We keep hearing the same thing from repair yards: stripping paint and growth off a ship's flat bottom means people lying under the hull with a water lance. I want a tracked crawler that drives about on the dock floor and holds a spinning water-jet head up against the plating while the operator stands well clear. The hull sits 1.15 to 1.6 m above the floor and can slope 10 degrees either way, with weld seams. The yard's pump gives 2,800 bar and 40 L/min; its hose ends in a coned M14 x 1.5 union nut, and it has a 24 V line that dumps the pressure when it goes dead. I want a clean strip at least 330 mm wide per pass, at 2 to 8 m/min, and 25 m/min when it's just travelling.

It has to turn on the spot on rough concrete between keel blocks, so keep it within 1.9 m long and 1.3 m wide with the head anywhere in its range. It goes down by dock crane, 500 kg at most. Nothing may trail except the water hose and the pump's stop line, and it should work four hours before it needs energy. Everything gets soaked in salt water and grit, so electrical units need IP65. If the operator hits stop, the signal drops or the head leaves the hull, the jets must die, and the head mustn't jump.

We'll build about 30 a year. It's a mid-priced professional machine: yards will compare prices, but they won't forgive breakdowns. We have machining, fabrication, painting and assembly in house, and the usual outside firms for castings, mouldings, forgings, printing, gears, grinding, heat treatment, plating and electronics.

---

**What the jets and the hull ask for**

At 2,800 bar water leaves a nozzle at √(2 × 280 MPa / 1,000 kg/m³) = 748 m/s. At 40 L/min the thrust is 0.667 kg/s × 748 = 500 N at most, down on the head. I want 200 N left on the head's castors, so the lift must press with 700 N. If it does so before the jets open, their thrust only replaces contact force and the head stays still.

I take the mass as 420 kg. With the hull pushing back, the tracks carry 4.12 + 0.70 = 4.82 kN. The hardest drive case is turning on the spot.

**Where the arm goes**

An arm above the body is simplest, but its lower edges hang 90 mm below its pins. Over a lid at 500 mm the pivot would stand at 590 or more, 177 above where I can put it in a bay. The brush would then come no lower than about 1,205 mm, too high for a 1.15 m hull.

A central bay fails on width. The body is 674 mm wide inside its track gap and the bay takes 242, which leaves 216 a side for a battery 267 wide. So the bay goes to the far side, the body becomes an L, and battery and control box stand in line beside the arm.

**Lifting and keeping level**

The arm is 950 mm between pins and swings from 5 to 60 degrees. With the head level, the brush reaches from 1,028 to 1,768 mm. A 55 degree swing is far beyond what a floating head can absorb, and a second powered axis would need its own control. Two parallel links keep the platform level instead. Their pins lie 185 mm from the arm's, 46 degrees below level, so arm and links stay at least 185 × sin 51° = 144 mm apart. Pins set straight below would close to 92 at the top.

One 10 kN electro-hydraulic cylinder does the lifting. At 5 degrees the pressing force needs 700 × 946 / 177 = 3.7 kN, and about 60 kg of head and arm at the tip adds 3.1 kN. At the top its lever falls to 152 mm, but the load's falls to 475. A small accumulator behind a normally closed valve springs the head over seams. The valve shuts on a stop, or when a hull sensor loses the steel, so the stored oil can't throw the head.

The arm is a 170 x 120 channel bent from 4 mm S355. Beside the rod pin it carries about 620 N m, or 21 MPa at its free edges. The open side takes cylinder and hose.

**A head that follows the plating**

A gimbal gives 12 degrees about both axes against fixed stops. Eight springs centre it and four castors set the stand-off. The outer jets branch off their gallery 158 mm from the axis and lean out 30 degrees. With 50 mm from there to the hull they cut a circle of 2 × (158 + 50 tan 30°) = 374 mm.

They lean radially, so they don't turn the bar. Jets aimed to spin it would let the speed drift with wear and pressure. A frameless 5 N m motor around the hollow shaft holds up to 1,000 rpm, and needs no belt in the spray. At 8 m/min the head moves 8 mm a turn, 4 mm between the two arms.

**Holding 2,800 bar**

Every screwed water joint is a 58 degree cone in a 60 degree seat, with a weep hole that shows a leak. Shaft, hub, tubes and nozzle blocks are 15-5PH stainless, aged to 36 HRC; the program lists them as the nearest stock grade, 420. In the 14 mm tubes with 5 mm bore the equivalent stress is √3 × 280 × 7.84 / 6.84 = 556 MPa. The shaft's ends, 15 mm over an 8 mm bore, reach about 680. Edges where bores meet carry far more, perhaps 970 MPa. The hub and blocks therefore have their edges honed by abrasive flow, and each bar is autofrettaged and proof-tested at 4,200 bar.

**Driving and turning**

The tracks are stock, 200 mm wide, with 948 mm between end wheels and a 920 gauge. With friction of 0.9, turning takes 0.9 × 4,820 × 948 / (4 × 920) = 1.12 kN per track, plus about 0.12 kN of rolling drag. On the sprocket's 91.7 mm pitch radius that is 114 N m. A 2.4 N m motor through 60:1, at about 90% efficiency, gives 129 rated, and 270 at peak. At 3,000 rpm the track runs 50 × 8 × 72 mm = 28.8 m/min. The motors stand upright, end 12 mm under the lid's sheet and lift out.

The idler must not yield at peak torque in reverse: 270 / 0.0917 = 2.94 kN of pull, × 1.74 for the two runs, is 5.12 kN. A die spring of 187 N/mm, caged 28 mm short of free, holds 5.24 kN. That is 2% over, within the spring's usual 10% tolerance, so its load is to be measured and the reverse peak capped in the track driver to suit. After 15 mm of recoil it gives 8.04 kN, which puts about 8.1 kN on the sprocket.

The sprocket hangs 45.5 mm outside a 22206 spherical roller bearing. That bearing sees 8.1 × 190.5 / 145 = 10.6 kN of its 60 kN static rating; the reducer steadies the inner end. Eight road wheels on four rocking bogies spread the load over rough concrete.

**Making thirty a year**

Castings or pressings would need patterns and dies that thirty machines can't repay.

- Frames, body, arm, platform and shroud are laser-cut, and bent or rolled where needed, so each piece keeps one thickness and plain bends. Cross tubes and links are sawn hollow section.
- Pivot holes are reamed in line after welding, because welding moves them.
- Steel wheels, sprocket hubs and axle sleeves are turned from C45. Drive shafts and pins are 42CrMo4, ground where they fit.
- Sprockets are laser-cut from 12 mm wear plate. The shroud is stainless 304.
- The rotor's housing and cap are turned aluminium, anodised. The hose's rounded fairlead is printed in PA12.

Tracks, motors, reducers, lift cylinder, bearings, swivel, nozzles, castors, brush and battery are bought.

**Power, stop chain and hose**

A 48 V, 100 Ah battery feeds three motor drivers in a welded, gasketed box. The body only keeps spray off. Two stop channels run through the buttons and the radio receiver. Either one cuts the drives, sets the brakes, shuts the lift's valve and dumps the pump. The jets may run only while six sensors round the shroud all see steel. With one at the front alone, the jets could pass the edge before it did when the machine backs or slews off the plating. The six stand 285 mm from the axis, 60 degrees apart, so a straight edge always meets one at 285 × cos 30° = 247 mm or farther out. Its 30 mm face may hold on for 15 more, which leaves 247 - 15 - 187 = 45 mm before the jets' circle.

While the jets are on, the controller holds the fastest of them to 8 m/min over the hull, and dumps the pump if the track encoders and the lift's stroke sensor show more. Under a level hull that is 8 m/min at the tracks driving straight, but 4 turning on the spot, where the outermost jet moves (744 + 187) / 460 = 2.0 times as fast as they do. Where the hull slopes 10 degrees lengthwise, the arm's swing can move the head 1 / (1 - tan 10° × tan 43°) = 1.2 times as fast as the tracks, so they are slowed to suit. The 45 mm then last 0.33 s. Each yard's pump is timed before the first job, from a sensor losing the steel to the jets dying, and if that takes longer, the limit is set lower in proportion; 2 m/min allows 1.3 s. A border of up to 285 + 15 - 187 = 113 mm stays unstripped along every edge. An opening in the plating can slip in between two sensors, so the manual is to have openings blanked first. Whether yards can do that, and strip the border by other means, is still to be asked of the buyer.

The hose stays outside the body. A clamp holds it at the rear cross tube, two ribs guide it along the arm, and it bows freely round the tip pin up to the swivel. Its least bend radius is 200 mm. The head's cables follow the arm's other flank.

**Building and servicing it**

The chassis is welded and painted, then takes hose clamp, tensioners, bogies and most wheels. Arm and links are pinned in, and the shell is bolted down. Geared motors drop in from above; each bearing, shaft and seal enters from outside as one cartridge. Letting the idler back 32 mm gives 32 × 1.74 = 56 mm of slack to work the track on. Electrics and head come last. For service, eight latches free the lid, the battery has two handles, and the arm's four pivot pins draw out to the far side.

**Check against the brief**

- Hull height 1.15 to 1.6 m: met, 1,028 to 1,768 mm level; about 1.10 m at the lowest with the head fully tilted.
- Slope 10 degrees: the range is there, 12 about each axis. Whether 200 N keeps all four castors on the plating against the centring springs is to be tested.
- Strip 330 mm: met, 374.
- 2,800 bar and 40 L/min: to be tested. The crossing bores are the weakest spot: 970 MPa is close to the steel's yield of about 1,000, so their fatigue life is to be worked out before release. The inlet takes the yard's M14 x 1.5 nut.
- Blasting at 2 to 8 m/min: drive speed met, though the full 8 needs a pump that lets the jets die within 0.33 s of a sensor losing the steel; that and paint removal are to be tested.
- Travel 25 m/min: met, 28.8.
- Turning on the spot: 114 of 129 N m by a coarse sum; to be tested on concrete.
- Length 1.9 m, width 1.3 m: met, 1.69 m with the arm low and head tilted, and 1.18 m over the lifting eyes.
- 500 kg and crane lift: about 420 kg estimated, on four 1.2 t eyes; to be weighed. Slings to one hook would bear on the tracks above the eyes, so a spreader frame wider than the tracks must be specified.
- Four hours: rotor at 524 W plus about 150 W, at 85% efficiency, is 0.79 kW, so 4.8 kWh lasts about six. To be tested.
- IP65: specified for the control box and electrical units; the box's welds and gasket and the rotor housing's seals are to be tested. The lift cylinder's order must still name the rating.
- Salt, grit and breakdowns: bearings are sealed and the bogie, arm and link pivots greased, but the life of seals, bushes and tracks isn't shown; it has to be worked out and proved by a soak test.
- Stop behaviour: designed in, with 45 mm in hand at a straight edge on any side; to be tested, along with the pump's dump time and whether high seams or growth trip the sensors, which let go once the castors stand 4 to 7 mm off the steel.
- Only hose and stop line trailing: met.
- Hose radius over the whole lift and tilt: to be tested, since its free bow finds its own shape.
- Price: not costed; parts and hours at thirty a year are to be priced first.

design.py (build123d, millimetres) builds the pieces and their assembly, and ends with product, the parts list, where each made piece names the folder of its shop programs. Its other words: bodies: what moves as one, the first standing still; joins: how the copies of a body hold; joints: a tree, each at 0 in the pose drawn; stops: copies that meet at the end of a range; loops: pins that close a linkage; couples: gears, screws, belts and cables; rolls: how it runs on the floor; springs: their two ends; cables: drawn only; order: each copy with the way it comes from, and how far; show: about six seconds of the product at work; along: threaded on before the wire is fixed; in_place: wound, tied or threaded where it sits; yearly: how many are made in a year; spec: the ratings, loads, sizes and flows of such a product; drives: what moves each axis; tools: tool points with their payload; unit: two parts of one bought reducer or screw. Part 1 of 5:

FILE: design.py
"""Tracked water-blasting crawler for ship bottoms: x across (near side +), y forward, z up."""
import math
from collections import namedtuple

from build123d import *


SIDES = (1, -1)

# ---- Standard parts: across flats, head or nut height
HEX_HEAD = {6: (10, 4), 8: (13, 5.3), 10: (16, 6.4), 12: (18, 7.5), 16: (24, 10)}
NUT = {6: (10, 5.2), 8: (13, 6.8), 10: (16, 8.4), 12: (18, 10.8), 16: (24, 14.8)}
CAP_HEAD = {3: (5.5, 2.5), 4: (7, 3), 5: (8.5, 4), 6: (10, 5), 8: (13, 6), 10: (16, 8)}  # head, key
BUTTON_HEAD = {5: (9.5, 2.75, 3), 8: (14, 4.4, 5), 10: (17.5, 5.5, 6)}  # head, height, key
CLEAR = {3: 3.4, 4: 4.5, 5: 5.5, 6: 6.6, 8: 9, 10: 11, 12: 13, 16: 17}
WASHER = {8: (8.4, 16, 1.6), 12: (13, 24, 2.5)}  # bore, outside, thickness
BEARING = {6204: (20, 28.6, 47, 14), 22206: (30, 38, 62, 25), 6005: (25, 32, 47, 12)}  # bore, inner ring, outside, width
FINE = 1.5  # pitch of the fine threads
LEAD_IN = 0.5
SEAT_GRIP = 0.02  # N7 seats for outer rings; four times as much in plastic
POINT = math.tan(math.radians(31))  # slope of a 118 degree drill point
NIPPLE = 6  # grease nipples DIN 71412 A

# ---- Tracks and wheels
TRACK_X, TRACK_W, BELT_T, CORD, LUG_H, LUGS = 460, 200, 14, 7, 22, 45
LINK_PITCH, LINKS = 72, 41  # the steel cores of a stock track 200 x 72 x 41
LUG_ROWS = [(7, 21, 7), (15, 19, LUG_H), (50, 0, LUG_H), (85, -14, LUG_H), (99.5, -16, 4)]  # across, ahead, height
LUG_BASE, LUG_TOP = 26, 13
POCKET_L, POCKET_W, POCKET_DEEP = 32, 18, 11  # drive pockets between the steel cores
HORN_L, HORN_W, HORN_H = 28, 10, 20  # guide horns
TREAD = BELT_T + LUG_H
MID_Y = 640
ROAD_D, END_D, ROLLER_D, WHEEL_W, ROLLER_W = 120, 140, 144, 96, 72
RIM_T, DISH_DEEP = 9, 12
GROOVE_W, GROOVE_D, BEARING_GAP, WHEEL_BORE = 44, 64, 40, 41
ROAD_Z, END_Z = TREAD + ROAD_D / 2, TREAD + END_D / 2
END_YS = (MID_Y - 474, MID_Y + 474)
BOGIE_YS, BOGIE_Z, BOGIE_ARM, BOGIE_SWING = (MID_Y - 188, MID_Y + 188), 162, 94, 10
BOGIE_DROP = BOGIE_Z - ROAD_Z
SPROCKET_Y, SPROCKET_Z = 100, 248
TEETH, TOOTH_H, TOOTH_BASE, TOOTH_TIP, SPROCKET_T = 8, 10, 24, 12, 12
SPROCKET_R = TEETH * LINK_PITCH / math.tau - CORD
IDLER_Y, ROLLER_Y = 1250, 660
AXLE_D, AXLE_COLLAR, AXLE_BORE = 19.99, 26, 12.5  # g6 seats for the standing inner rings of sealed bearings 6204-2RS C3
BEARING_SPAN, END_FLOAT = BEARING_GAP + 2 * BEARING[6204][3], 0.1  # each inner ring floats between the collar and a spacer
COLLAR_HALF = BEARING_GAP / 2 - END_FLOAT
STUD_IN, IDLER_STUD_L, ROLLER_STUD_L = 12, 150, 120  # beside the body the wheels run on studs, which draw out away from it

# ---- Side frames and chassis
FRAME_W, FRAME_T, FRAME_R, FRAME_TOP, FRAME_LOW = 118, 5, 6, 194, 138
FRAME_Y0, FRAME_Y1, LEG_R = 186, 1136, 22
FRAME_IN = FRAME_W - 2 * FRAME_T
WINDOWS, WINDOW_W = ((284, 386), (586, 866)), 76
EYE_YS, EYE_Z = (272, 1072), 163
ROCKER_T, SIDE_PLAY, PIVOT_WASHER = 8, 0.5, (13, 28, 4)
PIN_D, PIN_PLAY = 20, 0.1  # plating and the pressed bush take up 0.07 of it
BUSH_D, BUSH_L, BUSH_FLANGE_D, BUSH_FLANGE, BUSH_GRIP = 25, 14, 34, 2, 0.07
ROCKER_IN = FRAME_W + 2 * (BUSH_FLANGE + SIDE_PLAY)
POST_IN, POST_T = 78, 6
TUBE, CROSS_W, TUBE_WALL = 40, 80, 4
DECK = FRAME_TOP + TUBE
CROSS_YS = (445, 945)
DRIVE_CROSS_Y, DRIVE_RAIL_X = 232, 195
LUG_T, LUG_OFFSET = 10, 8
TIE_X0, TIE_X1, TIE_H, TIE_T = 175, 333, 44, 4
HOUSING, HOUSING_WALL, HOUSING_Y0, HOUSING_Y1, HOUSING_END_T = 70, 4, 900, 1065, 20
IDLER_Z = FRAME_TOP + HOUSING / 2
RECOIL, SLACKEN, SLIDER, FORK_H = 15, 32, 60, 50  # the idler recoils, or is let back to change the track
RECOIL_D, RECOIL_BORE, RECOIL_FREE, RECOIL_FITTED = 50, 26, 203, 175  # die spring ISO 10243, extra heavy (yellow), caged by a tie bolt
SEAT_D, SEAT_T, SEAT_SPIGOT, TENSION_BOLT_L, TIE_BOLT_L = 60, 8, 25, 100, 240
SEAT_Y = HOUSING_Y0 + SLACKEN + HEX_HEAD[16][1] + SEAT_T
FORK_Y, SLIDER_L = SEAT_Y + RECOIL_FITTED, RECOIL_FITTED - RECOIL
STRUT_T, STRUT_SEAT, STRUT_PLAY, WEB_RELIEF = 8, (1184, 1226), 0.2, 12
STRUT_TOP, STRUT_OUT = IDLER_Z - FORK_H / 2 - STRUT_PLAY, FRAME_W + 2 * SIDE_PLAY
LIP_L, LIP_LAP, LIP_RISE = 32, 24, 10  # the fork rides on the struts between two lips, which keep the idler within 0.7 of its line

# ---- Track drives
MOTOR_PLATE_X, MOTOR_PLATE_T, MOTOR_PLATE_LOW, MOTOR_PLATE_RUN, WELD_GAP = 321, 12, 174, 330, 0.3
REDUCER_W, REDUCER_HALF, REDUCER_OFFSET, REDUCER_FLANGE, REDUCER_PCD = 103, 72, 63, 80, 95  # size 63 right-angle frame
GEAR_D, GEAR_W, PINION_D, PINION_HUB_D, PINION_HUB_L = 99, 24, 26, 32, 36
MOTOR_W, MOTOR_L, MOTOR_PCD, MOTOR_PILOT, MOTOR_SHAFT, MOTOR_SHAFT_L = 80, 158, 90, 70, 19, 35  # 80 frame servo flange
MOTOR_PLUG, MOTOR_PLUG_UP = (26, 18, 34), 45
REDUCER_FRONT = SPROCKET_Y + REDUCER_OFFSET + MOTOR_W / 2
SHAFT_D, SHAFT_COLLAR, SHAFT_IN, KEY_W, KEY_H, KEY_DEEP = 25, 36, 90, 8, 7, 4  # DIN 6885 keys 8 x 7
DRIVE_JOURNAL_D, HUB_SEAT_D, HUB_BORE = 30.01, 29.98, 30.02  # k5 seat for a sealed spherical roller bearing 22206
JOURNAL_FILLET, COLLAR_FILLET = 1, 2  # at the drive shaft's shoulders
KEY_L, HUB_KEY_L, KEYWAY_DEEP, END_THREAD, END_HOLE = 80, 63, 3.3, 22, 27
SHAFT_FLOAT = 2  # the outer bearing alone locates the shaft, which floats in the reducer
CLIP_D, CLIP_T, CLIP_GROOVE = 65, 2, 2.15  # circlip DIN 472 62 x 2
CARRIER_FLANGE_D, CARRIER_FLANGE_T, CARRIER_D, CARRIER_L, CARRIER_PILOT, CARRIER_BORE = 120, 12, 76, 104, 66, 54
CARRIER_X = MOTOR_PLATE_X + MOTOR_PLATE_T
SLEEVE_X = CARRIER_X + CARRIER_L - 10
DRIVE_BEARING_X = SLEEVE_X - BEARING[22206][3]
DRIVE_SLEEVE_D, SLEEVE_L = 38, 13
HUB_X = SLEEVE_X + SLEEVE_L
HUB_D, HUB_PILOT, HUB_PCD, END_WASHER = 98, 50, 76, (10.5, 40, 4)
HUB_T, HUB_L = TRACK_X - SPROCKET_T / 2 - HUB_X, HUB_KEY_L + 6
SHAFT_SHOULDER, SHAFT_END = DRIVE_BEARING_X - MOTOR_PLATE_X, HUB_X + HUB_L - 1 - MOTOR_PLATE_X
KEYSEATS = ((-SHAFT_IN / 2, KEY_L, SHAFT_D), (SHAFT_END - HUB_KEY_L / 2 - 3, HUB_KEY_L, HUB_SEAT_D))  # middle, length, shaft

# ---- Body
BODY_L, BODY_W, LID_Z, SKIRT, LID_T = 1280, 680, 500, 26, 2
BAY_X, BAY_Y = -98, 365
INSET, WALL_T, FLOOR_T = 3, 2.5, 3
WALL_X, WALL_Y0, WALL_Y1, WALL_BAY_X, WALL_BAY_Y = BODY_W / 2 - INSET, INSET, BODY_L - INSET, BAY_X + INSET, BAY_Y - INSET
FLOOR_Z = DECK + FLOOR_T
SEAL_W, SEAL_T, SEAL_SQUEEZE = 12, 8, 2.6
WALL_TOP = LID_Z - LID_T - SEAL_T + SEAL_SQUEEZE
NOTCH_W, NOTCH_TOP, NOTCH_DEEP, PUMP_SOCKET_Y = 170, 302, 40, 22
LATCH_YS, LATCH_Z, KEEPER_Z, KEEPER_NECK, LOOP_WIRE = (112, 420, 718, 1215), 456, 487, 7, 2.5
LATCH_T, LEVER_PIVOT, LEVER_L, LEVER_W, LEVER_SWING = 1.5, 7, 40, 15, 110
LOOP_DROP, LOOP_PIVOT = 8, 4.5  # the loop's pivot lies nearer the wall than the lever's, so a hooked latch closes past centre
PANEL_Z, PANEL_D, ISOLATOR_D = 445, 22, 40  # 22 mm panel holes
FRONT_STOP_X, ISOLATOR_X, ANTENNA_X = 125, 20, 210
FAR_STOP_Y, CHARGE_SOCKET_Y = 325, 235
FAR_LATCH_YS, FRONT_LATCH_XS = (112, 272), (-50, 290)  # none stands in the bay, where the parked arm would cover it
GROMMET_HOLE, WAY_Z, WAY_X, LIFT_WAY = 26, 372, 53, (830, 262)
TWIN, TWIN_D = 8.5, 5  # the cables of the blocking valve and the hull sensors run beside those of the lift and the rotor
FLOOR_LUGS = [(s * 120, DRIVE_CROSS_Y - TUBE, -1) for s in SIDES] + [(x, y, way) for y, way in ((CROSS_YS[0] + 60, 1), (CROSS_YS[1] - 60, -1)) for x in (290, -68)]
FLOOR_SCREWS = [(x, y + way * LUG_OFFSET) for x, y, way in FLOOR_LUGS]

# ---- Battery and control box
BATTERY, BATTERY_X, BATTERY_Y = (267, 520, 220), 88, 490
HANDLE_Y, HANDLE_W, HANDLE_H, HANDLE_BAR = 225, 140, 38, (20, 10)
STRAP_YS, STRAP_W, STRAP_T, STRAP_FOOT, STRAP_HOLE = (380, 660), 40, 3, 40, 26
BATTERY_PLAY, BATTERY_STOP, STRAP_PAD, PAD_SQUEEZE = 1.5, (120, 25, 5), (250, 6), 2
STRAP_HALF, STRAP_H = BATTERY[0] / 2 + BATTERY_PLAY, BATTERY[2] + STRAP_PAD[1] - PAD_SQUEEZE
STRAP_SCREWS = [(BATTERY_X + s * (STRAP_HALF + STRAP_HOLE), y) for y in STRAP_YS for s in SIDES]
PLUS_POST_X, POST_Z, CHARGE_POST_Z, POST_L = -10, 433, 415, 16
BOX, BOX_X, BOX_Y, BOX_T, MOUNT_H = (370, 360, 140), 125, 1050, 2, 20
MOUNT_SEAL = (6.2, 16, 1.5)
BOX_Z = FLOOR_Z + MOUNT_H + MOUNT_SEAL[2]
BOX_RIM_W, BOX_RIM_T, GASKET_T, GASKET_SQUEEZE, PLATE_T = 20, 5, 6, 2, 5
PLATE_Z = BOX_Z + BOX_T + PLATE_T
MOUNTS = [(-20, 893), (250, 893), (-35, 1208), (285, 1208)]
COVER_SCREWS = [(s * (BOX[0] / 2 + 10), v * (BOX[1] - 20) / 6) for s in SIDES for v in (-3, -1, 1, 3)] + [(s * (BOX[0] + 20) / 6, v * (BOX[1] / 2 + 10)) for s in SIDES for v in SIDES]
ENTRY_Z, ENTRY_L, ENTRY_H = 358, 310, 26
ENTRY = dict(lift=(-20, 8), valve=(-10, TWIN_D), plus=(20, 9), rotor=(60, 8), hull=(70, TWIN_D), minus=(120, 9), far=(155, 10), stop2=(188, 5), stop1=(207, 5), pump=(224, 5), antenna=(244, 3), near=(265, 10))  # x and cable
EAR, EAR_T, PLUG_H = 12, 4, 6
UNITS = {  # size, places and plugs of the units in the box
    "driver": ((70, 100, 35), [(-5, 975), (75, 975)], dict(motor=(-15, -30), supply=(-15, 30), bus_in=(18, 30), bus_out=(18, 5))),
    "track driver": ((170, 100, 45), [(210, 975)], dict(far=(-55, -30), near=(55, -30), supply=(-68, 30), bus_in=(40, 30), bus_out=(-30, 5))),
    "fuse": ((80, 36, 35), [(-5, 1085)], dict(feed=(25, 0), out=(-25, 0), aux=(0, 0))),
    "busbar": ((110, 40, 35), [(105, 1085)], dict(plus=(-22, 8), minus=(15, 0), lift=(-44, -8), rotor=(-6, -8), track=(42, -8), aux=(36, 10))),
    "contactor": ((80, 46, 50), [(25, 1178)], dict(feed=(-25, 0), out=(25, 0), coil=(0, 12))),
    "converter": ((74, 50, 30), [(125, 1178)], dict(plus=(-22, -10), minus=(0, -10), out=(22, 0))),
    "receiver": ((80, 44, 30), [(215, 1182)], dict(antenna=(25, 0), data=(-25, 0), relays=(0, 0))),
}
BOARD, BOARD_AT, BOARD_LIFT, BOARD_PLUG_H = (120, 90, 1.6), (235, 1097), 8, 8
BOARD_HOLES = [(s * (BOARD[0] / 2 - 5), v * (BOARD[1] / 2 - 5)) for s in (-1, 0, 1) for v in SIDES]
BOARD_PLUGS = dict(stop2=(-47, -28), stop1=(-28, -28), pump=(-11, -28), valve=(2, -28), hull=(17, -28), bus=(40, -34), supply=(-44, 34), coil=(-28, 34), relays=(0, 29), radio=(26, 34))

# ---- Arm
ARM_X, LIFT_Y, LIFT_Z = -210, 448, 413
ARM_L, ARM_W, ARM_H, ARM_T, ARM_R, ARM_BACK, ARM_END = 950, 170, 120, 4, 6, 30, 26
LIFT, LIFT_LOW, LIFT_HIGH = 28.5, 5, 60
ROD_PIN_S, ROD_PIN_D = 465, 25
BOSS_D, ROD_BOSS_D, ROD_EYE_D, ROD_EYE_W, RIB_SS, RIB_DEEP, WAY_N = 35, 40, 45, 30, (130, 720), 72, -46
HOSE_X, HOSE_N, HOSE_RIB_S, HOSE_LOBE = 46, -70, 400, 20  # the ribs guide the hose up the far flank
ARM_HOLE_S, ARM_HOLE_D = 907, 6
TIP_RELIEF = (12, 120)  # in the end of the arm's back, clear of the hose
ARM_IN = ARM_W - 2 * ARM_T
ROD_BOSS_L = (ARM_IN - ROD_EYE_W) / 2 - SIDE_PLAY
CRANK, CRANK_ANGLE = 185, -46
LINK, LINK_WALL, LINK_EYE_H, LINK_EYE_L = 30, 3, 40, 55
LINK_X = (ARM_W - LINK) / 2
CHEEK_T, CHEEK_IN = 10, ARM_W + 2 * (BUSH_FLANGE + SIDE_PLAY)
PIN_L, SPACER_L = CHEEK_IN + 2 * CHEEK_T, ARM_W - 2 * (LINK + BUSH_FLANGE + SIDE_PLAY)
PIN_THREAD, PIN_HOLE, SPACER_D, SPACER_BORE = 22, 28, 30, 20.25
PIN_OUT, PIN_PLATE, PIN_PLATE_AT, PIN_PLATE_HOLES, PIN_SLOT_PLAY = 12, (20, 56, 6), 16, 18, 0.1  # a plate in a slot holds each pin, as in DIN 15058
BARREL_D, BARREL_END, ROD_D, ROD_L, PUMP_D, PUMP_N, PUMP_END, PUMP_BLOCK = 56, 335, 28, 250, 80, -70, 240, (24, 70)
ACCUMULATOR_D, ACCUMULATOR_L, OIL_PORT, OIL_THREAD = 64, 91, 18, 12  # port M18 x 1.5
VALVE, COIL_D, COIL_L, COIL_PLUG = 40, 36, 50, (16, 22, 22)
LIFT_SLACK, VALVE_SLACK = (ARM_X + 63, 745, 212), (ARM_X + 50, 740, 165)  # the lowest points of the loops in which the cylinder's two leads hang beside the near tower rail
PLATFORM_W, PLATFORM_Y0, PLATFORM_Y1, PLATFORM_RISE, PLATFORM_T = 216, -208, 188, 43, 8
CHEEK_BACK, CHEEK_FRONT, GUSSET_T, APRON_T, APRON_LEAN = 28, 44, 6, 4, 8


def polar(length, angle, start=(0, 0)):
    return (start[0] + length * math.cos(math.radians(angle)), start[1] + length * math.sin(math.radians(angle)))


LIFT_PIN = (LIFT_Y, LIFT_Z)
TIP_PIN, ROD_PIN = polar(ARM_L, LIFT, LIFT_PIN), polar(ROD_PIN_S, LIFT, LIFT_PIN)
FOOT_PIN, NOSE_PIN = polar(CRANK, CRANK_ANGLE, LIFT_PIN), polar(CRANK, CRANK_ANGLE, TIP_PIN)
PIN_TURNS = (-90, -90, CRANK_ANGLE, CRANK_ANGLE + 180)  # the side of each pin on which its plate lies
CYLINDER_L = math.dist(FOOT_PIN, ROD_PIN)
CYLINDER_ANGLE = math.degrees(math.atan2(ROD_PIN[1] - FOOT_PIN[1], ROD_PIN[0] - FOOT_PIN[0]))
STROKE = [math.dist(FOOT_PIN, polar(ROD_PIN_S, a, LIFT_PIN)) - CYLINDER_L for a in (LIFT_LOW, LIFT_HIGH)]

# ---- Head: heights from the gimbal's centre
HEAD_BACK, GIMBAL_RISE = 40, 257
HEAD = Vector(ARM_X, TIP_PIN[0] - HEAD_BACK, TIP_PIN[1] + PLATFORM_RISE + PLATFORM_T + GIMBAL_RISE)
TILT, LEAN_ROLL, LEAN_PITCH = 12, -4, 3.5  # the gimbal's range, and the lean that the springs are hooked to
FOOT_W, FOOT_L, FOOT_T = 162, 274, 6
FOOT_BOLTS = [(s * 36, y) for s in SIDES for y in (36, -80)]
HOSE_SLOT, HOSE_SLOT_Y = (102, 62, 20), 85
FAIRLEAD_WALL, FAIRLEAD_PLAY, FAIRLEAD_T, FAIRLEAD_LIP, FAIRLEAD_TONGUE = 4, 0.3, 5, 1.5, (44, 26, 6)
FAIRLEAD_SCREWS = [(s * 12, 42) for s in SIDES]
FOOT_RIB = (160, 20, 4)
PEDESTAL_W, PEDESTAL_L, PEDESTAL_T, SCOOP_LOW = 116, 244, 4, 68
UPRIGHT_W, UPRIGHT_T, UPRIGHT_TOP = 70, 12, 28
BAND_H, BAND_T, BAND_X, BAND_R, BAND_SEAM = 45, 6, 160, 64, 60
TRUNNION_BORE, TRUNNION_D, TRUNNION_BUSH_D, TRUNNION_HEAD_D, TRUNNION_HEAD_T, THRUST_T = 10.5, 16, 22, 30, 4, 2.5
FLAG_W, FLAG_TOP, FLAG_HOLE, TRUNNION_STUD = 36, 23, 12, 20
GIMBAL_GAP = THRUST_T + SIDE_PLAY
TRUNNION_L = GIMBAL_GAP + UPRIGHT_T + SIDE_PLAY
BAND_Y = PEDESTAL_L / 2 - GIMBAL_GAP
FOOT_TOP = FOOT_T - GIMBAL_RISE
SPIDER_Z, SPIDER_T, SPIDER_D = 104, 8, 378
CASTOR_X, CASTOR_Y, PAD = 212, 166, 76
DRAIN_D, DRAIN_R = 30, 125
DRUM_D, DRUM_H, DRUM_SEAM, SHROUD_T, RIM_D, RIM_H, BRUSH_TOP = 366, 57, 1, 3, 450, 20, 224
BRUSH_T, BRUSH_PCD, BRUSH_THREAD = 12, 432, 15
DRUM_Z = SPIDER_Z + SPIDER_T
RIM_Z = DRUM_Z + DRUM_H + SHROUD_T
SENSOR_D, SENSOR_L, SENSOR_PLUG, SENSOR_NUT, SENSOR_EAR = 30, 70, 10, (36, 5), 56  # proximity switch M30 x 1.5
SENSOR_R, SENSOR_TURN, SENSOR_Z = 285, 115, BRUSH_TOP - 8  # their faces lie under the castors' tops; they let go when the brush is 4 to 7 off the hull
SENSORS = [polar(SENSOR_R, SENSOR_TURN + 60 * k) for k in range(6)]  # a straight edge always passes one of them before it reaches the jets
BLOCK_TOP, BLOCK_H, BLOCK_LEAN, BLOCK_T = 56, 46, 10, 2
CASTOR_WHEEL, CASTOR_TRAIL, CASTOR_TURNS = 50, 12, (215, 125, 35, 215)
CASTOR_H = BRUSH_TOP - DRUM_Z - BLOCK_H
TAB_T, TAB_W, TAB_RISE, TAB_HOLE = 3, 17, 11, 8
FOOT_EYE, SPIDER_EYE, BAND_EYE_OUT, BAND_EYE_Z = (71, 96), (228, 112), 10, 13.5
CHAIN_WIRE, CHAIN_PITCH, CHAIN_W, CHAIN_LINKS = 4, 19, 15, 5  # DIN 5685 A
STOP_BAR = 12
ROTOR_D, ROTOR_Z0 = 110, 58
ROTOR_FLANGE_D, ROTOR_Z1, ROTOR_PCD, CAP_T, CAP_H, CAP_SPIGOT, CAP_NOSE_D = 140, 134, 124, 6, 9, 7, 54
STATOR_D, STATOR_BORE, STATOR_Z, STATOR_L, WINDING = 100, 56, 81, 38, 6
TROUGH_Z, TROUGH_R, TROUGH_W = 73, 39, 18  # the bearings nest in the windings
LOWER_BEARING_Z, UPPER_BEARING_Z, ROTOR_SEAL_D = 66, 121, 40
FLINGER_D, FLINGER_T, FLINGER_SKIRT, FLINGER_GAP = 62, 2, 3, 1
SLEEVE_BORE, SLEEVE_D, CAP_SEAL_D = 25.02, 32, 45
SPINDLE_D, SPINDLE_NECK, SPINDLE_TOP, SWIVEL_TOP = 42, 28, 48, 21
SWIVEL_D, SWIVEL_LOW, STUD_AT, STUD_THREAD, STUD_L = 36, -20, (-32, 22), 12, 60
GLAND_AT, BREATHER_AT, BREATHER_D, BREATHER_L, FLANGE_THREAD, FLANGE_HOLE = (-15, 35), (15, -36), 12, 10, 16, 19
JOURNAL_D, JOURNAL_LOW, FLATS, FLATS_L, SLEEVE_SEAT_D, ROTOR_SEAT_D = 25.01, 49, 22, 8, 24.98, 30  # k5 seats for sealed bearings 6005-2RS
RELIEF_D, RELIEF_W, RING_GROOVE_D, RING_GROOVE_W = 19.7, 3, 96.94, 2.65

# ---- Water: every joint is a 58 degree cone in a ground 60 degree seat, and every port has a weep hole
CONE, SEAT, WEEP_D = math.tan(math.radians(29)), math.tan(math.radians(30)), 2
Port = namedtuple("Port", "d pitch thread deep mouth tip bore")  # thread, its depth, the floor's; the seat's mouth, the cone's tip, the bore
SHAFT_PORT = Port(22, FINE, 16.5, 19, 11.5, 10, 8)  # M22 x 1.5
UNION_PORT = Port(26, FINE, 20, 24, 10, 7, 5)  # M26 x 1.5 for 14 mm high-pressure tube
NOZZLE_PORT = Port(10, 1, 8, 10.5, 8, 7, 6)  # M10 x 1
GALLERY_D, DOME_D, DOME_SHORT = 4, NOZZLE_PORT.bore, 2  # the narrow galleries open into the ball ends of wider bores, which spares the edges where they meet
SPRAY_HUB_L, SPRAY_HUB_Z, SPRAY_Z = 90, 147, 174  # the whole bar turns below the steel rim
LANCE_D, COLLAR_D, COLLAR_L, COLLAR_DEEP, UNION_L = 14, 19, 15, 4, 17  # collar M14 x 1.5, left hand
NOZZLE_BLOCK, NOZZLE_BLOCK_R, NOZZLE_BLOCK_L, NOZZLE_L, NOZZLE_BORE = 35, 110, 65, 6.5, 2.5
NOZZLES = ((146, 0, NOZZLE_BLOCK / 2), (158, 30, 16.5))  # radius in the gallery, lean, way to the mouth: the outer jet lands ahead of the block
GALLERY_L = NOZZLES[1][0] - NOZZLE_BLOCK_R - 2
HOSE_D, STUB_D, STUB_L, FITTING_L, FITTING_THREAD = 15, 14, 14, 57, 12  # hose DN5 with union nuts M14 x 1.5
SWIVEL_KNEE, SWIVEL_LEAN, SWIVEL_NECK = -9, 23, 24  # the swivel's inlet leans into the hose's bow
INLET_Y, INLET_Z, INLET_D, INLET_HEX, INLET_THREAD, ANCHOR_Y = 90, 168, 20, 12, 24, 100  # under the far drive rail
CLAMP, CLAMP_PITCH, CLAMP_COVER, CLAMP_BOLT_L = (42, 30, 33), 26, 3, 45  # DIN 3015-1, size 2
CLAMP_FOOT, CLAMP_X, CLAMP_YAW, CLAMP_THREAD, CLAMP_HOLE = (45, 45, 25), ARM_X - 12, 10, 11, 13  # its seat rises at 45 degrees


# ---------------------------------------------------------------- sketches and features that many pieces share
BASE = (Align.CENTER, Align.CENTER, Align.MIN)
TOP = (Align.CENTER, Align.CENTER, Align.MAX)


def outline(points, plane=Plane.XY):
    """A closed outline; a third number rounds that corner."""
    area = sum(a[0] * b[1] - b[0] * a[1] for a, b in zip(points, points[1:] + points[:1]))
    with BuildSketch() as sketch:
        Polygon(*[p[:2] for p in points[:: 1 if area > 0 else -1]], align=None)
        for p in points:
            if len(p) > 2 and p[2]:
                fillet(sketch.vertices().sort_by_distance((p[0], p[1], 0))[0], p[2])
    return plane * sketch.sketch


def strip(points, t, r, plane=Plane.XY):
    """The section of a strip t thick, left of the points, bent square with inside radius r."""
    ways = [(Vector(b) - Vector(a)).normalized() for a, b in zip(points, points[1:])]
    near, far = [], []
    for p, a, b in zip(points, ways[:1] + ways, ways + ways[-1:]):
        turn = round(a.cross(b).Z)
        q = Vector(p) + Vector(0, 0, 1).cross(a + b if turn else a) * t
        near.append((*p, turn and (r + t if turn > 0 else r)))
        far.append((q.X, q.Y, turn and (r if turn > 0 else r + t)))
    return outline(near + far[::-1], plane)


def flap(edge, out, length, t, leg, angle=90, ear=0, spread=0, up=1):
    """A flange bent (inside radius t) from the middle of a base's edge; its leg is wider by ear, and by spread more at its end."""
    seat = Plane(edge, x_dir=(*out, 0), z_dir=(0, 0, up))
    with BuildPart() as part:
        with BuildSketch(Plane.YZ):
            Rectangle(length, t, align=(Align.CENTER, Align.MIN))
        revolve(axis=Axis((0, 0, 2 * t), (0, -1, 0)), revolution_arc=angle)
        x, z = polar(2 * t, angle - 90, (0, 2 * t))
        face = Plane((x, 0, z), x_dir=Vector(1, 0, 0).rotate(Axis.Y, -angle), z_dir=Vector(0, 0, 1).rotate(Axis.Y, -angle))
        half = length / 2 + ear
        extrude(outline([(0, -half), (leg, -half - spread), (leg, half + spread), (0, half)], face), t)
    return seat * part.part


def turned(points):
    """A piece of revolution about z, from (radius, z) points."""
    with BuildPart() as part:
        revolve(outline(points, Plane.XZ), Axis.Z)
    return part.part


def drilled(d, depth, point=True):
    """The room of a hole that enters at the origin and runs down z."""
    return turned([(0, 0), (d / 2, 0), (d / 2, -depth), (0, -depth - point * POINT * d / 2)])


def tapped(d, pitch, thread, depth):
    """The room of a blind tapped hole: the thread at its major diameter, then the core hole."""
    r = (d - pitch) / 2
    return turned([(0, 0), (d / 2, 0), (d / 2, -thread), (r, -thread), (r, -depth), (0, -depth - POINT * r)])


def ring(bore, d, length, z=0, lead=0):
    a, b = bore / 2, d / 2
    if lead:
        return turned([(a + lead, z), (b - lead, z), (b, z + lead), (b, z + length - lead), (b - lead, z + length), (a + lead, z + length), (a, z + length - lead), (a, z + lead)])
    return turned([(a, z), (b, z), (b, z + length), (a, z + length)])


def plate(points, t, holes=()):
    """A flat piece on z = 0 with round holes (x, y, d)."""
    with BuildPart() as part:
        extrude(outline(points), t)
        for x, y, d in holes:
            with Locations((x, y)):
                Cylinder(d / 2, t, align=BASE, mode=Mode.SUBTRACT)
    return part.part


def oblong(w, h, r, x=0, y=0):
    return [(x - w / 2, y - h / 2, r), (x + w / 2, y - h / 2, r), (x + w / 2, y + h / 2, r), (x - w / 2, y + h / 2, r)]


def box_tube(w, h, wall, length):
    with BuildPart() as part:
        with BuildSketch():
            RectangleRounded(w, h, 1.5 * wall)
            RectangleRounded(w - 2 * wall, h - 2 * wall, wall / 2, mode=Mode.SUBTRACT)
        extrude(amount=length / 2, both=True)
    return part.part


def circle_of(pcd, count=4, start=45):
    return [polar(pcd / 2, start + 360 * k / count) for k in range(count)]


def across(x, y, z, side=1, turn=0):
    """A place whose z points across the machine and whose y points up."""
    return Plane((x, y, z), x_dir=(0, side, 0), z_dir=(side, 0, 0)).location * Rot(0, 0, turn)


def along(x, y, z, way=1):
    """A place whose z points forward (or back) and whose y points up."""
    return Plane((x, y, z), x_dir=(-way, 0, 0), z_dir=(0, way, 0)).location


DOWN = Rot(180, 0, 0)


# ---------------------------------------------------------------- standard parts
def hexagon(flats, height, z=0):
    corner = flats / math.sqrt(3) + 0.01
    edge = (corner - flats / 2) * 0.75
    with BuildPart() as part:
        with BuildSketch(Plane.XY.offset(z)):
            RegularPolygon(flats / 2, 6, major_radius=False)
        extrude(amount=height)
        add(turned([(0, z), (flats / 2 - 0.05, z), (corner, z + edge), (corner, z + height - edge), (flats / 2 - 0.05, z + height), (0, z + height)]), mode=Mode.INTERSECT)
    return part.part


def shank(d, length):
    tip = min(0.6, 0.12 * d)
    return turned([(0, 0), (d / 2, 0), (d / 2, tip - length), (d / 2 - tip, -length), (0, -length)])


def make_hex_bolt(d, length):
    with BuildPart() as part:
        add(hexagon(*HEX_HEAD[d]))
        add(shank(d, length))
    return part.part


def make_cap_screw(d, length):
    head, key = CAP_HEAD[d]
    with BuildPart() as part:
        add(turned([(0, 0), (head / 2, 0), (head / 2, 0.9 * d), (0.45 * head, d), (0, d)]))
        add(shank(d, length))
        with BuildSketch(Plane.XY.offset(d)):
            RegularPolygon(key / 2, 6, major_radius=False)
        extrude(amount=-0.55 * d, mode=Mode.SUBTRACT)
    return part.part


def make_button_screw(d, length):
    head, high, key = BUTTON_HEAD[d]
    with BuildPart() as part:
        add(turned([(0, 0), (head / 2, 0), (head / 2, 0.4 * high, 0.3 * high), (0.25 * head, high, high), (0, high)]))
        add(shank(d, length))
        with BuildSketch(Plane.XY.offset(high)):
            RegularPolygon(key / 2, 6, major_radius=False)
        extrude(amount=-0.6 * high, mode=Mode.SUBTRACT)
    return part.part


def make_set_screw(d, length):
    with BuildPart() as part:
        add(shank(d, length))
        with BuildSketch():
            RegularPolygon(d / 4, 6, major_radius=False)
        extrude(amount=-0.6 * d, mode=Mode.SUBTRACT)
    return part.part


def make_stud(d, length):
    return shank(d, length)


def make_nut(d, flats=None, height=None, insert=False):
    flats, height = flats or NUT[d][0], height or NUT[d][1]
    with BuildPart() as part:
        add(hexagon(flats, height))
        if insert:
            with Locations((0, 0, height)):
                Cone(0.47 * flats, 0.4 * flats, 0.3 * d, align=BASE)
        Cylinder(d / 2, 2 * height, align=BASE, mode=Mode.SUBTRACT)
    return part.part


def make_washer(bore, d, t):
    return ring(bore, d, t)


def make_cap_nut():
    with BuildPart() as part:
        add(hexagon(18, 9.6))
        add(turned([(0, 9), (8.55, 9), (8.55, 24, 8.3), (0, 24)]))
        Cylinder(6, 14.4, align=BASE, mode=Mode.SUBTRACT)
    return part.part


def make_inner_ring(size, corner=0):
    bore, middle, _, width = BEARING[size]
    a, b = bore / 2, middle / 2
    return turned([(a, 0, corner), (b, 0), (b, 4), (b + 2, 4), (b + 2, width - 4), (b, width - 4), (b, width), (a, width, corner)])


def make_outer_ring(size):
    _, middle, outside, width = BEARING[size]
    a, land = middle / 2 + 0.1, outside / 2 - (outside - middle) / 4
    half = [(a + 2, 3.95), (a, 3.95), (a, 0.3), (land, 0.3), (land, 0), (outside / 2, 0)]
    return turned(half + [(r, width - z) for r, z in half[::-1]])


def make_lip_seal(bore, outside, width=7):
    a, b = bore / 2, outside / 2
    return turned([(a + 0.6, 0), (a + 2, 0), (a + 2, width - 2), (b - 2, width - 2), (b - 2, 0), (b, 0), (b, width), (a + 0.6, width), (a + 0.6, 2.5), (a, 1.5)])


def make_grommet(wall, cable):
    """Rubber grommet for a 26 mm hole."""
    a, b = cable / 2 + 0.25, GROMMET_HOLE / 2
    return turned([(a, -2), (b + 1.5, -2), (b + 1.5, 0), (b, 0), (b, wall), (b + 2.5, wall), (b + 2.5, wall + 2), (a, wall + 2)])


def make_twin_grommet(wall, cable):
    with BuildPart() as part:
        add(make_grommet(wall, cable))
        with Locations((TWIN, 0)):
            Hole(TWIN_D / 2 + 0.25)
    return part.part


def make_grease_nipple():
    with BuildPart() as part:
        add(hexagon(7, 3))
        add(shank(NIPPLE, 5))
        add(turned([(0, 3), (2.3, 3), (2.3, 6), (3.25, 7.5, 1), (2, 10), (0, 10)]))
    return part.part


# ---------------------------------------------------------------- track
LOOP = [(SPROCKET_Y, SPROCKET_Z, SPROCKET_R), (IDLER_Y, IDLER_Z, END_D / 2), (END_YS[1], END_Z, END_D / 2), (END_YS[0], END_Z, END_D / 2)]
NORMALS = [math.degrees(math.atan2(b[1] - a[1], b[0] - a[0]) + math.acos((a[2] - b[2]) / math.dist(a[:2], b[:2]))) for a, b in zip(LOOP, LOOP[1:] + LOOP[:1])]
WRAPS = [(NORMALS[k - 1] - NORMALS[k]) % 360 for k in range(4)]
RUNS = [math.sqrt(math.dist(a[:2], b[:2]) ** 2 - (a[2] - b[2]) ** 2) for a, b in zip(LOOP, LOOP[1:] + LOOP[:1])]
TRACK_L = sum(RUNS) + sum(math.radians(wrap) * (wheel[2] + CORD) for wrap, wheel in zip(WRAPS, LOOP))
PITCH = TRACK_L / LINKS
ROLLER_Z = SPROCKET_Z + (SPROCKET_R - ROLLER_D / 2 - (ROLLER_Y - SPROCKET_Y) * math.cos(math.radians(NORMALS[0]))) / math.sin(math.radians(NORMALS[0]))


def on_track(s, height):
    """The point that lies s along the track's cords and height outside its inner face."""
    s %= TRACK_L
    for k, wheel in enumerate(LOOP):
        arc = math.radians(WRAPS[k]) * (wheel[2] + CORD)
        if s <= arc:
            return polar(wheel[2] + height, NORMALS[k - 1] - WRAPS[k] * s / arc, wheel)
        if s <= arc + RUNS[k] or k == 3:
            return polar(s - arc, NORMALS[k] - 90, polar(wheel[2] + height, NORMALS[k], wheel))
        s -= arc + RUNS[k]


def track_face(height):
    with BuildSketch() as sketch:
        with BuildLine():
            for k, wheel in enumerate(LOOP):
                following = LOOP[(k + 1) % 4]
                ThreePointArc(*[polar(wheel[2] + height, NORMALS[k] + WRAPS[k] * f, wheel) for f in (1, 0.5, 0)])
                Line(polar(wheel[2] + height, NORMALS[k], wheel), polar(following[2] + height, NORMALS[k], following))
        make_face()
    return Plane.YZ * sketch.sketch


def track_section(x, s, base, top, low, high):
    return Wire.make_polygon([(x, *on_track(s + ds / 2, h)) for ds, h in ((-base, low), (base, low), (top, high), (-top, high))])


def make_track():
    with BuildPart() as part:
        extrude(track_face(BELT_T), TRACK_W / 2, both=True)
        extrude(track_face(0), TRACK_W / 2, both=True, mode=Mode.SUBTRACT)
        stations = [k * PITCH for k in range(LINKS)]
        lugs = [Solid.make_loft([track_section(side * x, (k + side / 4) * TRACK_L / LUGS + ahead, LUG_BASE, LUG_BASE + (LUG_TOP - LUG_BASE) * high / LUG_H, BELT_T - 2, BELT_T + high) for x, ahead, high in LUG_ROWS], True) for k in range(LUGS) for side in SIDES]
        horns = [Solid.make_loft([track_section(side * x, s + PITCH / 2, HORN_L, HORN_L / 2, 3, -HORN_H) for x in (POCKET_W / 2 + 1, POCKET_W / 2 + 1 + HORN_W)], True) for s in stations for side in SIDES]
        pockets = [Solid.make_loft([track_section(side * POCKET_W / 2, s, POCKET_L + 6, POCKET_L - 10, -2, POCKET_DEEP) for side in SIDES], True) for s in stations]
        add(lugs + horns)
        add(pockets, mode=Mode.SUBTRACT)
    return part.part


# ---------------------------------------------------------------- chassis
def make_side_frame():
    rear, front = END_YS
    swung = polar(math.hypot(BOGIE_ARM, BOGIE_DROP), BOGIE_SWING - math.degrees(math.atan2(BOGIE_DROP, BOGIE_ARM)))
    pad = BOGIE_Z + swung[1] + AXLE_COLLAR / 2  # bump stops for the spacers on the bogies' axles
    pads = [(y + s * swung[0] + dy, z, 4) for y in BOGIE_YS for s in (-1, 1) for dy, z in ((-22, FRAME_LOW), (-8, pad), (8, pad), (22, FRAME_LOW))]
    flank = [(FRAME_Y0, FRAME_TOP), (FRAME_Y0, 160, 30), (rear - 40, END_Z - LEG_R, LEG_R - 2), (rear + 24, END_Z - LEG_R, LEG_R), (rear + 62, FRAME_LOW, 30), *pads,
             (front - 52, FRAME_LOW, 24), (front - 20, END_Z - LEG_R, LEG_R), (FRAME_Y1, END_Z - LEG_R, LEG_R), (FRAME_Y1, FRAME_TOP)]
    with BuildPart() as part:
        extrude(strip([(FRAME_W / 2, 0), (FRAME_W / 2, FRAME_TOP), (-FRAME_W / 2, FRAME_TOP), (-FRAME_W / 2, 0)], FRAME_T, FRAME_R, Plane.XZ), -BODY_L)
        extrude(outline(flank, Plane.YZ), FRAME_W, both=True, mode=Mode.INTERSECT)
        for y0, y1 in WINDOWS:
            extrude(outline(oblong(WINDOW_W, y1 - y0, 4, 0, (y0 + y1) / 2), Plane.XY.offset(FRAME_TOP)), -FRAME_T, mode=Mode.SUBTRACT)
        with BuildSketch(Plane.YZ):
            with Locations(*[(y, END_Z) for y in END_YS]):
                Circle(CLEAR[12] / 2)
            with Locations(*[(y, BOGIE_Z) for y in BOGIE_YS]):
                Circle(BUSH_D / 2)
        extrude(amount=FRAME_W, both=True, mode=Mode.SUBTRACT)
    return part.part


def make_strut():
    rear, front = STRUT_SEAT
    return plate([(FRAME_Y1, END_Z + 4), (1206, 146, 30), (front, STRUT_TOP, 4), (rear, STRUT_TOP, 4), (FRAME_Y1, 162)], STRUT_T)


def make_strut_lip():
    return plate([(0, -LIP_LAP, 2), (LIP_L, -LIP_LAP, 2), (LIP_L, LIP_RISE, 6), (0, LIP_RISE, 6)], FRAME_T)


def make_roller_post():
    high = ROLLER_Z - FRAME_TOP
    return plate([(-23, -high), (23, -high), (18, 20, 17), (-18, 20, 17)], POST_T, [(0, 0, CLEAR[12])])


REAR_CROSS_L, FRONT_CROSS_L, DRIVE_CROSS_L = 2 * TRACK_X + FRAME_W - 6, 2 * TRACK_X - HOUSING, 2 * TRACK_X - HOUSING
TOWER_RAIL_L = CROSS_YS[1] - CROSS_YS[0] - CROSS_W
LUG_Y = WALL_Y0 + TIE_T
DRIVE_RAIL_L = DRIVE_CROSS_Y - TUBE / 2 - LUG_Y - LUG_T
TIE_XS = (DRIVE_RAIL_X + LUG_OFFSET, MOTOR_PLATE_X - TUBE / 2 - LUG_OFFSET)


def make_rear_cross_tube():
    return box_tube(CROSS_W, TUBE, TUBE_WALL, REAR_CROSS_L)


def make_front_cross_tube():
    return box_tube(CROSS_W, TUBE, TUBE_WALL, FRONT_CROSS_L)


def make_drive_cross_tube():
    return box_tube(TUBE, TUBE, TUBE_WALL, DRIVE_CROSS_L)


def make_tower_rail():
    return box_tube(TUBE, TUBE, TUBE_WALL, TOWER_RAIL_L)


def make_drive_rail():
    return box_tube(TUBE, TUBE, TUBE_WALL, DRIVE_RAIL_L)

def make_tube_cap():
    with BuildPart() as part:
        extrude(outline(oblong(CROSS_W, TUBE - 0.4, 5)), 3)
        extrude(outline(oblong(CROSS_W - 2 * TUBE_WALL, TUBE - 2 * TUBE_WALL, 3)), -14)
        extrude(outline(oblong(CROSS_W - 14, TUBE - 14, 2)), -14, mode=Mode.SUBTRACT)
    return part.part


def make_lug():
    return plate(oblong(TUBE, TUBE, 1), LUG_T, [(LUG_OFFSET, 0, 8)])


def make_motor_plate():
    """The drive cross tube passes through it and takes the sprocket's overhang; its tail hooks under the rear cross tube."""
    rear, front = CROSS_YS[0] - CROSS_W / 2 - WELD_GAP, CROSS_YS[0] + CROSS_W / 2
    top, back = SPROCKET_Z + CARRIER_FLANGE_D / 2 + 2, SPROCKET_Y - REDUCER_HALF
    points = [(LUG_Y, FRAME_TOP), (back, MOTOR_PLATE_LOW, 12), (front, MOTOR_PLATE_LOW, 8), (front, FRAME_TOP), (rear, FRAME_TOP), (rear, DECK), (MOTOR_PLATE_RUN, DECK),
              (DRIVE_CROSS_Y, top, 60), (back, top, 30), (back, DECK, 5), (LUG_Y, DECK)]
    bolts = [(SPROCKET_Y + u, SPROCKET_Z + v, 10) for u, v in circle_of(REDUCER_PCD)]
    with BuildPart() as part:
        add(plate(points, MOTOR_PLATE_T, [(SPROCKET_Y, SPROCKET_Z, CARRIER_PILOT + 0.3), *bolts]))
        extrude(outline(oblong(TUBE + 2 * WELD_GAP, TUBE + 2 * WELD_GAP, 4, DRIVE_CROSS_Y, FRAME_TOP + TUBE / 2 + WELD_GAP)), MOTOR_PLATE_T, mode=Mode.SUBTRACT)
    return part.part


def pin_holes(at, turn):
    """A pin's hole in a cheek, and the two tapped holes for its plate."""
    return [(*at, PIN_D)] + [(*polar(s * PIN_PLATE_HOLES, turn + 90, polar(PIN_PLATE_AT, turn, at)), 8) for s in SIDES]


def make_tower_cheek():
    points = [(LIFT_Y - 36, DECK), (FOOT_PIN[0] + 50, DECK), (FOOT_PIN[0] + 36, FOOT_PIN[1] + 20, 30), (LIFT_Y + 16, LIFT_Z + 34, 30), (LIFT_Y - 36, LIFT_Z + 34, 30)]
    return plate(points, CHEEK_T, pin_holes(LIFT_PIN, PIN_TURNS[0]) + pin_holes(FOOT_PIN, PIN_TURNS[1]))


def make_inlet_bracket():
    half, top = TUBE / 2, FRAME_TOP - INLET_Z
    return plate([(-half, top), (-half, -half, 12), (half, -half, 12), (half, top)], LUG_T, [(0, 0, INLET_D + 0.5)])


CLAMP_SEAT = Location((0, CLAMP_FOOT[2] / 2, CLAMP_FOOT[2] / 2), (45, 0, 0))
CLAMP_HOLES = [(s * CLAMP_PITCH / 2, 0) for s in SIDES]


def make_clamp_foot():
    w, l, h = CLAMP_FOOT
    with BuildPart() as part:
        extrude(outline([(0, 0), (l, 0), (l, h), (h, h)], Plane.YZ), w / 2, both=True)
        with Locations(*[CLAMP_SEAT * Pos(*p) for p in CLAMP_HOLES]):
            add(tapped(6, 1, CLAMP_THREAD, CLAMP_HOLE), mode=Mode.SUBTRACT)
    return part.part


def make_clamp_half():
    # The ribs in its bore, which bite into the hose's sleeve, aren't drawn
    w, l, h = CLAMP
    with BuildPart() as part:
        add(plate(oblong(w, l, 3), h / 2, [(*p, CLEAR[6]) for p in CLAMP_HOLES]))
        with Locations(Rot(90, 0, 0)):
            Cylinder(HOSE_D / 2, l, mode=Mode.SUBTRACT)
    return part.part


def make_clamp_cover():
    return plate(oblong(*CLAMP[:2], 3), CLAMP_COVER, [(*p, CLEAR[6]) for p in CLAMP_HOLES])


def make_lifting_eye():
    """Weld-on ring, sizes of DIN 580 M20."""
    with BuildPart() as part:
        Cone(20, 15, 14, align=BASE)
        with Locations(Pos(0, 0, 36) * Rot(0, 90, 0)):
            Torus(28, 8)
    return part.part


def make_corner_plate():
    middle = (TIE_X0 + TIE_X1) / 2
    return plate(oblong(TIE_X1 - TIE_X0, TIE_H, 3), TIE_T, [(x - middle, (TIE_H - TUBE) / 2, CLEAR[8]) for x in TIE_XS])


# ---------------------------------------------------------------- tensioner
def make_tension_housing():
    return box_tube(HOUSING, HOUSING, HOUSING_WALL, HOUSING_Y1 - HOUSING_Y0)


def make_tension_end():
    return plate(oblong(HOUSING - 5, HOUSING - 5, 0), HOUSING_END_T, [(0, 0, 16)])


def make_slider():
    return box_tube(SLIDER, SLIDER, TUBE_WALL, SLIDER_L)


def make_fork_web():
    """Its corners are cut to pass the struts."""
    w, h = FRAME_IN / 2, SLIDER / 2 + 3
    half = [(w - WEB_RELIEF, -h), (w, WEB_RELIEF - h), (w, h - WEB_RELIEF), (w - WEB_RELIEF, h)]
    return plate(half + [(-u, -v) for u, v in half], CHEEK_T, [(0, 0, CLEAR[16])])


def make_fork_plate():
    back = FORK_Y - IDLER_Y
    return plate([(back, -FORK_H / 2, 2), (24, -FORK_H / 2, 22), (24, FORK_H / 2, 22), (back, FORK_H / 2, 2)], FRAME_T, [(0, 0, CLEAR[12])])


def make_spring_seat():
    a, b, c = SEAT_D / 2, SEAT_SPIGOT / 2, CLEAR[16] / 2
    return turned([(c, -SEAT_T), (a - 1, -SEAT_T), (a, 1 - SEAT_T), (a, 0), (b, 0), (b, 11), (b - 1, 12), (c, 12)])


def make_recoil_spring():
    return ring(RECOIL_BORE, RECOIL_D, RECOIL_FITTED)


# ---------------------------------------------------------------- wheels and bogies
def wheel(d, width, grip, dish):
    """A double disc that straddles the guide horns, with an N7 seat for bearing 6204 in each face."""
    r, half, floor, seat = d / 2, width / 2, width / 2 - dish, BEARING[6204][2] - grip
    face = [(r - RIM_T - dish / 2, floor), (r - RIM_T, half)] if dish else []
    side = [(WHEEL_BORE / 2, BEARING_GAP / 2), (seat / 2, BEARING_GAP / 2), (seat / 2, floor - LEAD_IN), (seat / 2 + LEAD_IN, floor), *face, (r, half, 3), (r, GROOVE_W / 2), (GROOVE_D / 2, GROOVE_W / 2)]
    with BuildPart() as part:
        revolve(outline(side + [(p[0], -p[1], *p[2:]) for p in side[::-1]], Plane.XZ), Axis.Z)
    return part.part


def make_road_wheel():
    return wheel(ROAD_D, WHEEL_W, SEAT_GRIP, DISH_DEEP)


def make_end_wheel():
    return wheel(END_D, WHEEL_W, SEAT_GRIP, DISH_DEEP)


def make_carrier_roller():
    return wheel(ROLLER_D, ROLLER_W, 4 * SEAT_GRIP, 0)


def axle(length):
    side = [(AXLE_BORE / 2, length / 2), (AXLE_D / 2 - LEAD_IN, length / 2), (AXLE_D / 2, length / 2 - LEAD_IN), (AXLE_D / 2, COLLAR_HALF), (AXLE_COLLAR / 2, COLLAR_HALF)]
    with BuildPart() as part:
        revolve(outline(side + [(r, -z) for r, z in side[::-1]], Plane.XZ), Axis.Z)
    return part.part


def make_road_axle():
    return axle(ROCKER_IN)


def make_end_axle():
    return axle(FRAME_IN)


def make_roller_axle():
    return axle(POST_IN)


def axle_spacer(length):
    return ring(SPACER_BORE, AXLE_COLLAR, (length - BEARING_SPAN) / 2 - END_FLOAT, 0, LEAD_IN)


def make_road_spacer():
    return axle_spacer(ROCKER_IN)


def make_end_spacer():
    return axle_spacer(FRAME_IN)


def make_roller_spacer():
    return axle_spacer(POST_IN)


def make_bogie_pivot():
    return ring(AXLE_BORE, PIN_D - PIN_PLAY, ROCKER_IN, -ROCKER_IN / 2, LEAD_IN)


def greased_boss(length):
    """The room between its two bushes is filled through a nipple."""
    with BuildPart() as part:
        add(ring(BUSH_D, BOSS_D, length, -length / 2))
        with Locations(Rot(90, 0, 0)):
            Cylinder(NIPPLE / 2, BOSS_D, align=BASE, mode=Mode.SUBTRACT)
    return part.part


def make_bogie_boss():
    return greased_boss(FRAME_IN)


def make_bush():
    a, b, c = PIN_D / 2, (BUSH_D + BUSH_GRIP) / 2, BUSH_FLANGE_D / 2
    return turned([(a, BUSH_FLANGE - LEAD_IN), (a + LEAD_IN, BUSH_FLANGE), (c, BUSH_FLANGE), (c, 0), (b, 0), (b, 1 - BUSH_L), (b - LEAD_IN, -BUSH_L), (a + LEAD_IN, -BUSH_L), (a, LEAD_IN - BUSH_L)])


def make_rocker():
    half = [(BOGIE_ARM - 8, -BOGIE_DROP - 26, 14), (BOGIE_ARM + 30, -BOGIE_DROP - 8, 16), (BOGIE_ARM - 4, -22, 70)]
    points = [(48, -34, 45), *half, (0, 38, 36), *[(-u, v, r) for u, v, r in half[::-1]], (-48, -34, 45)]
    return plate(points, ROCKER_T, [(0, 0, CLEAR[12]), *[(s * BOGIE_ARM, -BOGIE_DROP, CLEAR[12]) for s in SIDES]])


# ---------------------------------------------------------------- track drive
def keyway(d):
    """The room of a hub's keyway for a DIN 6885 key 8 x 7."""
    with BuildSketch() as sketch:
        Rectangle(d / 2 + KEYWAY_DEEP, KEY_W, align=(Align.MIN, Align.CENTER))
    return sketch.sketch


def make_reducer():
    """The output runs along z and the motor flange looks along x; it mounts by either face."""
    with BuildPart() as part:
        top = REDUCER_OFFSET + MOTOR_W / 2
        extrude(outline([(-REDUCER_HALF, -REDUCER_HALF, 30), (REDUCER_HALF, -REDUCER_HALF, 30), (REDUCER_HALF, top, 6), (-REDUCER_HALF, top, 30)]), REDUCER_W / 2, both=True)
        with Locations(Location((REDUCER_HALF, REDUCER_OFFSET, 0), (0, 90, 0))):
            Box(MOTOR_W, MOTOR_W, REDUCER_FLANGE - REDUCER_HALF, align=BASE)
        with Locations(Location((REDUCER_FLANGE, REDUCER_OFFSET, 0), (0, 90, 0))):
            add(drilled(MOTOR_PILOT, 3.5, False), mode=Mode.SUBTRACT)
            add(drilled(PINION_HUB_D + 0.1, PINION_HUB_L + 4.1, False), mode=Mode.SUBTRACT)
            add(drilled(PINION_D + 0.1, REDUCER_FLANGE + GEAR_D / 2, False), mode=Mode.SUBTRACT)
            with Locations(*circle_of(MOTOR_PCD)):
                add(drilled(5, 14, False), mode=Mode.SUBTRACT)
        Cylinder(20.05, REDUCER_W, mode=Mode.SUBTRACT)
        Cylinder(GEAR_D / 2 + 2, GEAR_W + 0.2, mode=Mode.SUBTRACT)
        with Locations(*[Pos(u, v, s * REDUCER_W / 2) * Rot(90 - 90 * s, 0, 0) for u, v in circle_of(REDUCER_PCD) for s in SIDES]):
            add(drilled(8, 16, False), mode=Mode.SUBTRACT)
    return part.part


def make_reducer_output():
    with BuildPart() as part:
        add(ring(SHAFT_D + 0.04, 40, REDUCER_W, -REDUCER_W))
        add(ring(SHAFT_D + 0.04, GEAR_D, GEAR_W, -(REDUCER_W + GEAR_W) / 2))
        extrude(keyway(SHAFT_D), -REDUCER_W, mode=Mode.SUBTRACT)
    return part.part


def motor_stub(play):
    """The motor's shaft end with its DIN 6885 key 6 x 6."""
    with BuildPart() as part:
        Cylinder(MOTOR_SHAFT / 2 + play, MOTOR_SHAFT_L + play, align=TOP)
        with Locations((MOTOR_SHAFT / 2, 0, -4)):
            Box(5 + 2 * play, 6 + 2 * play, MOTOR_SHAFT_L - 6, align=TOP)
    return part.part
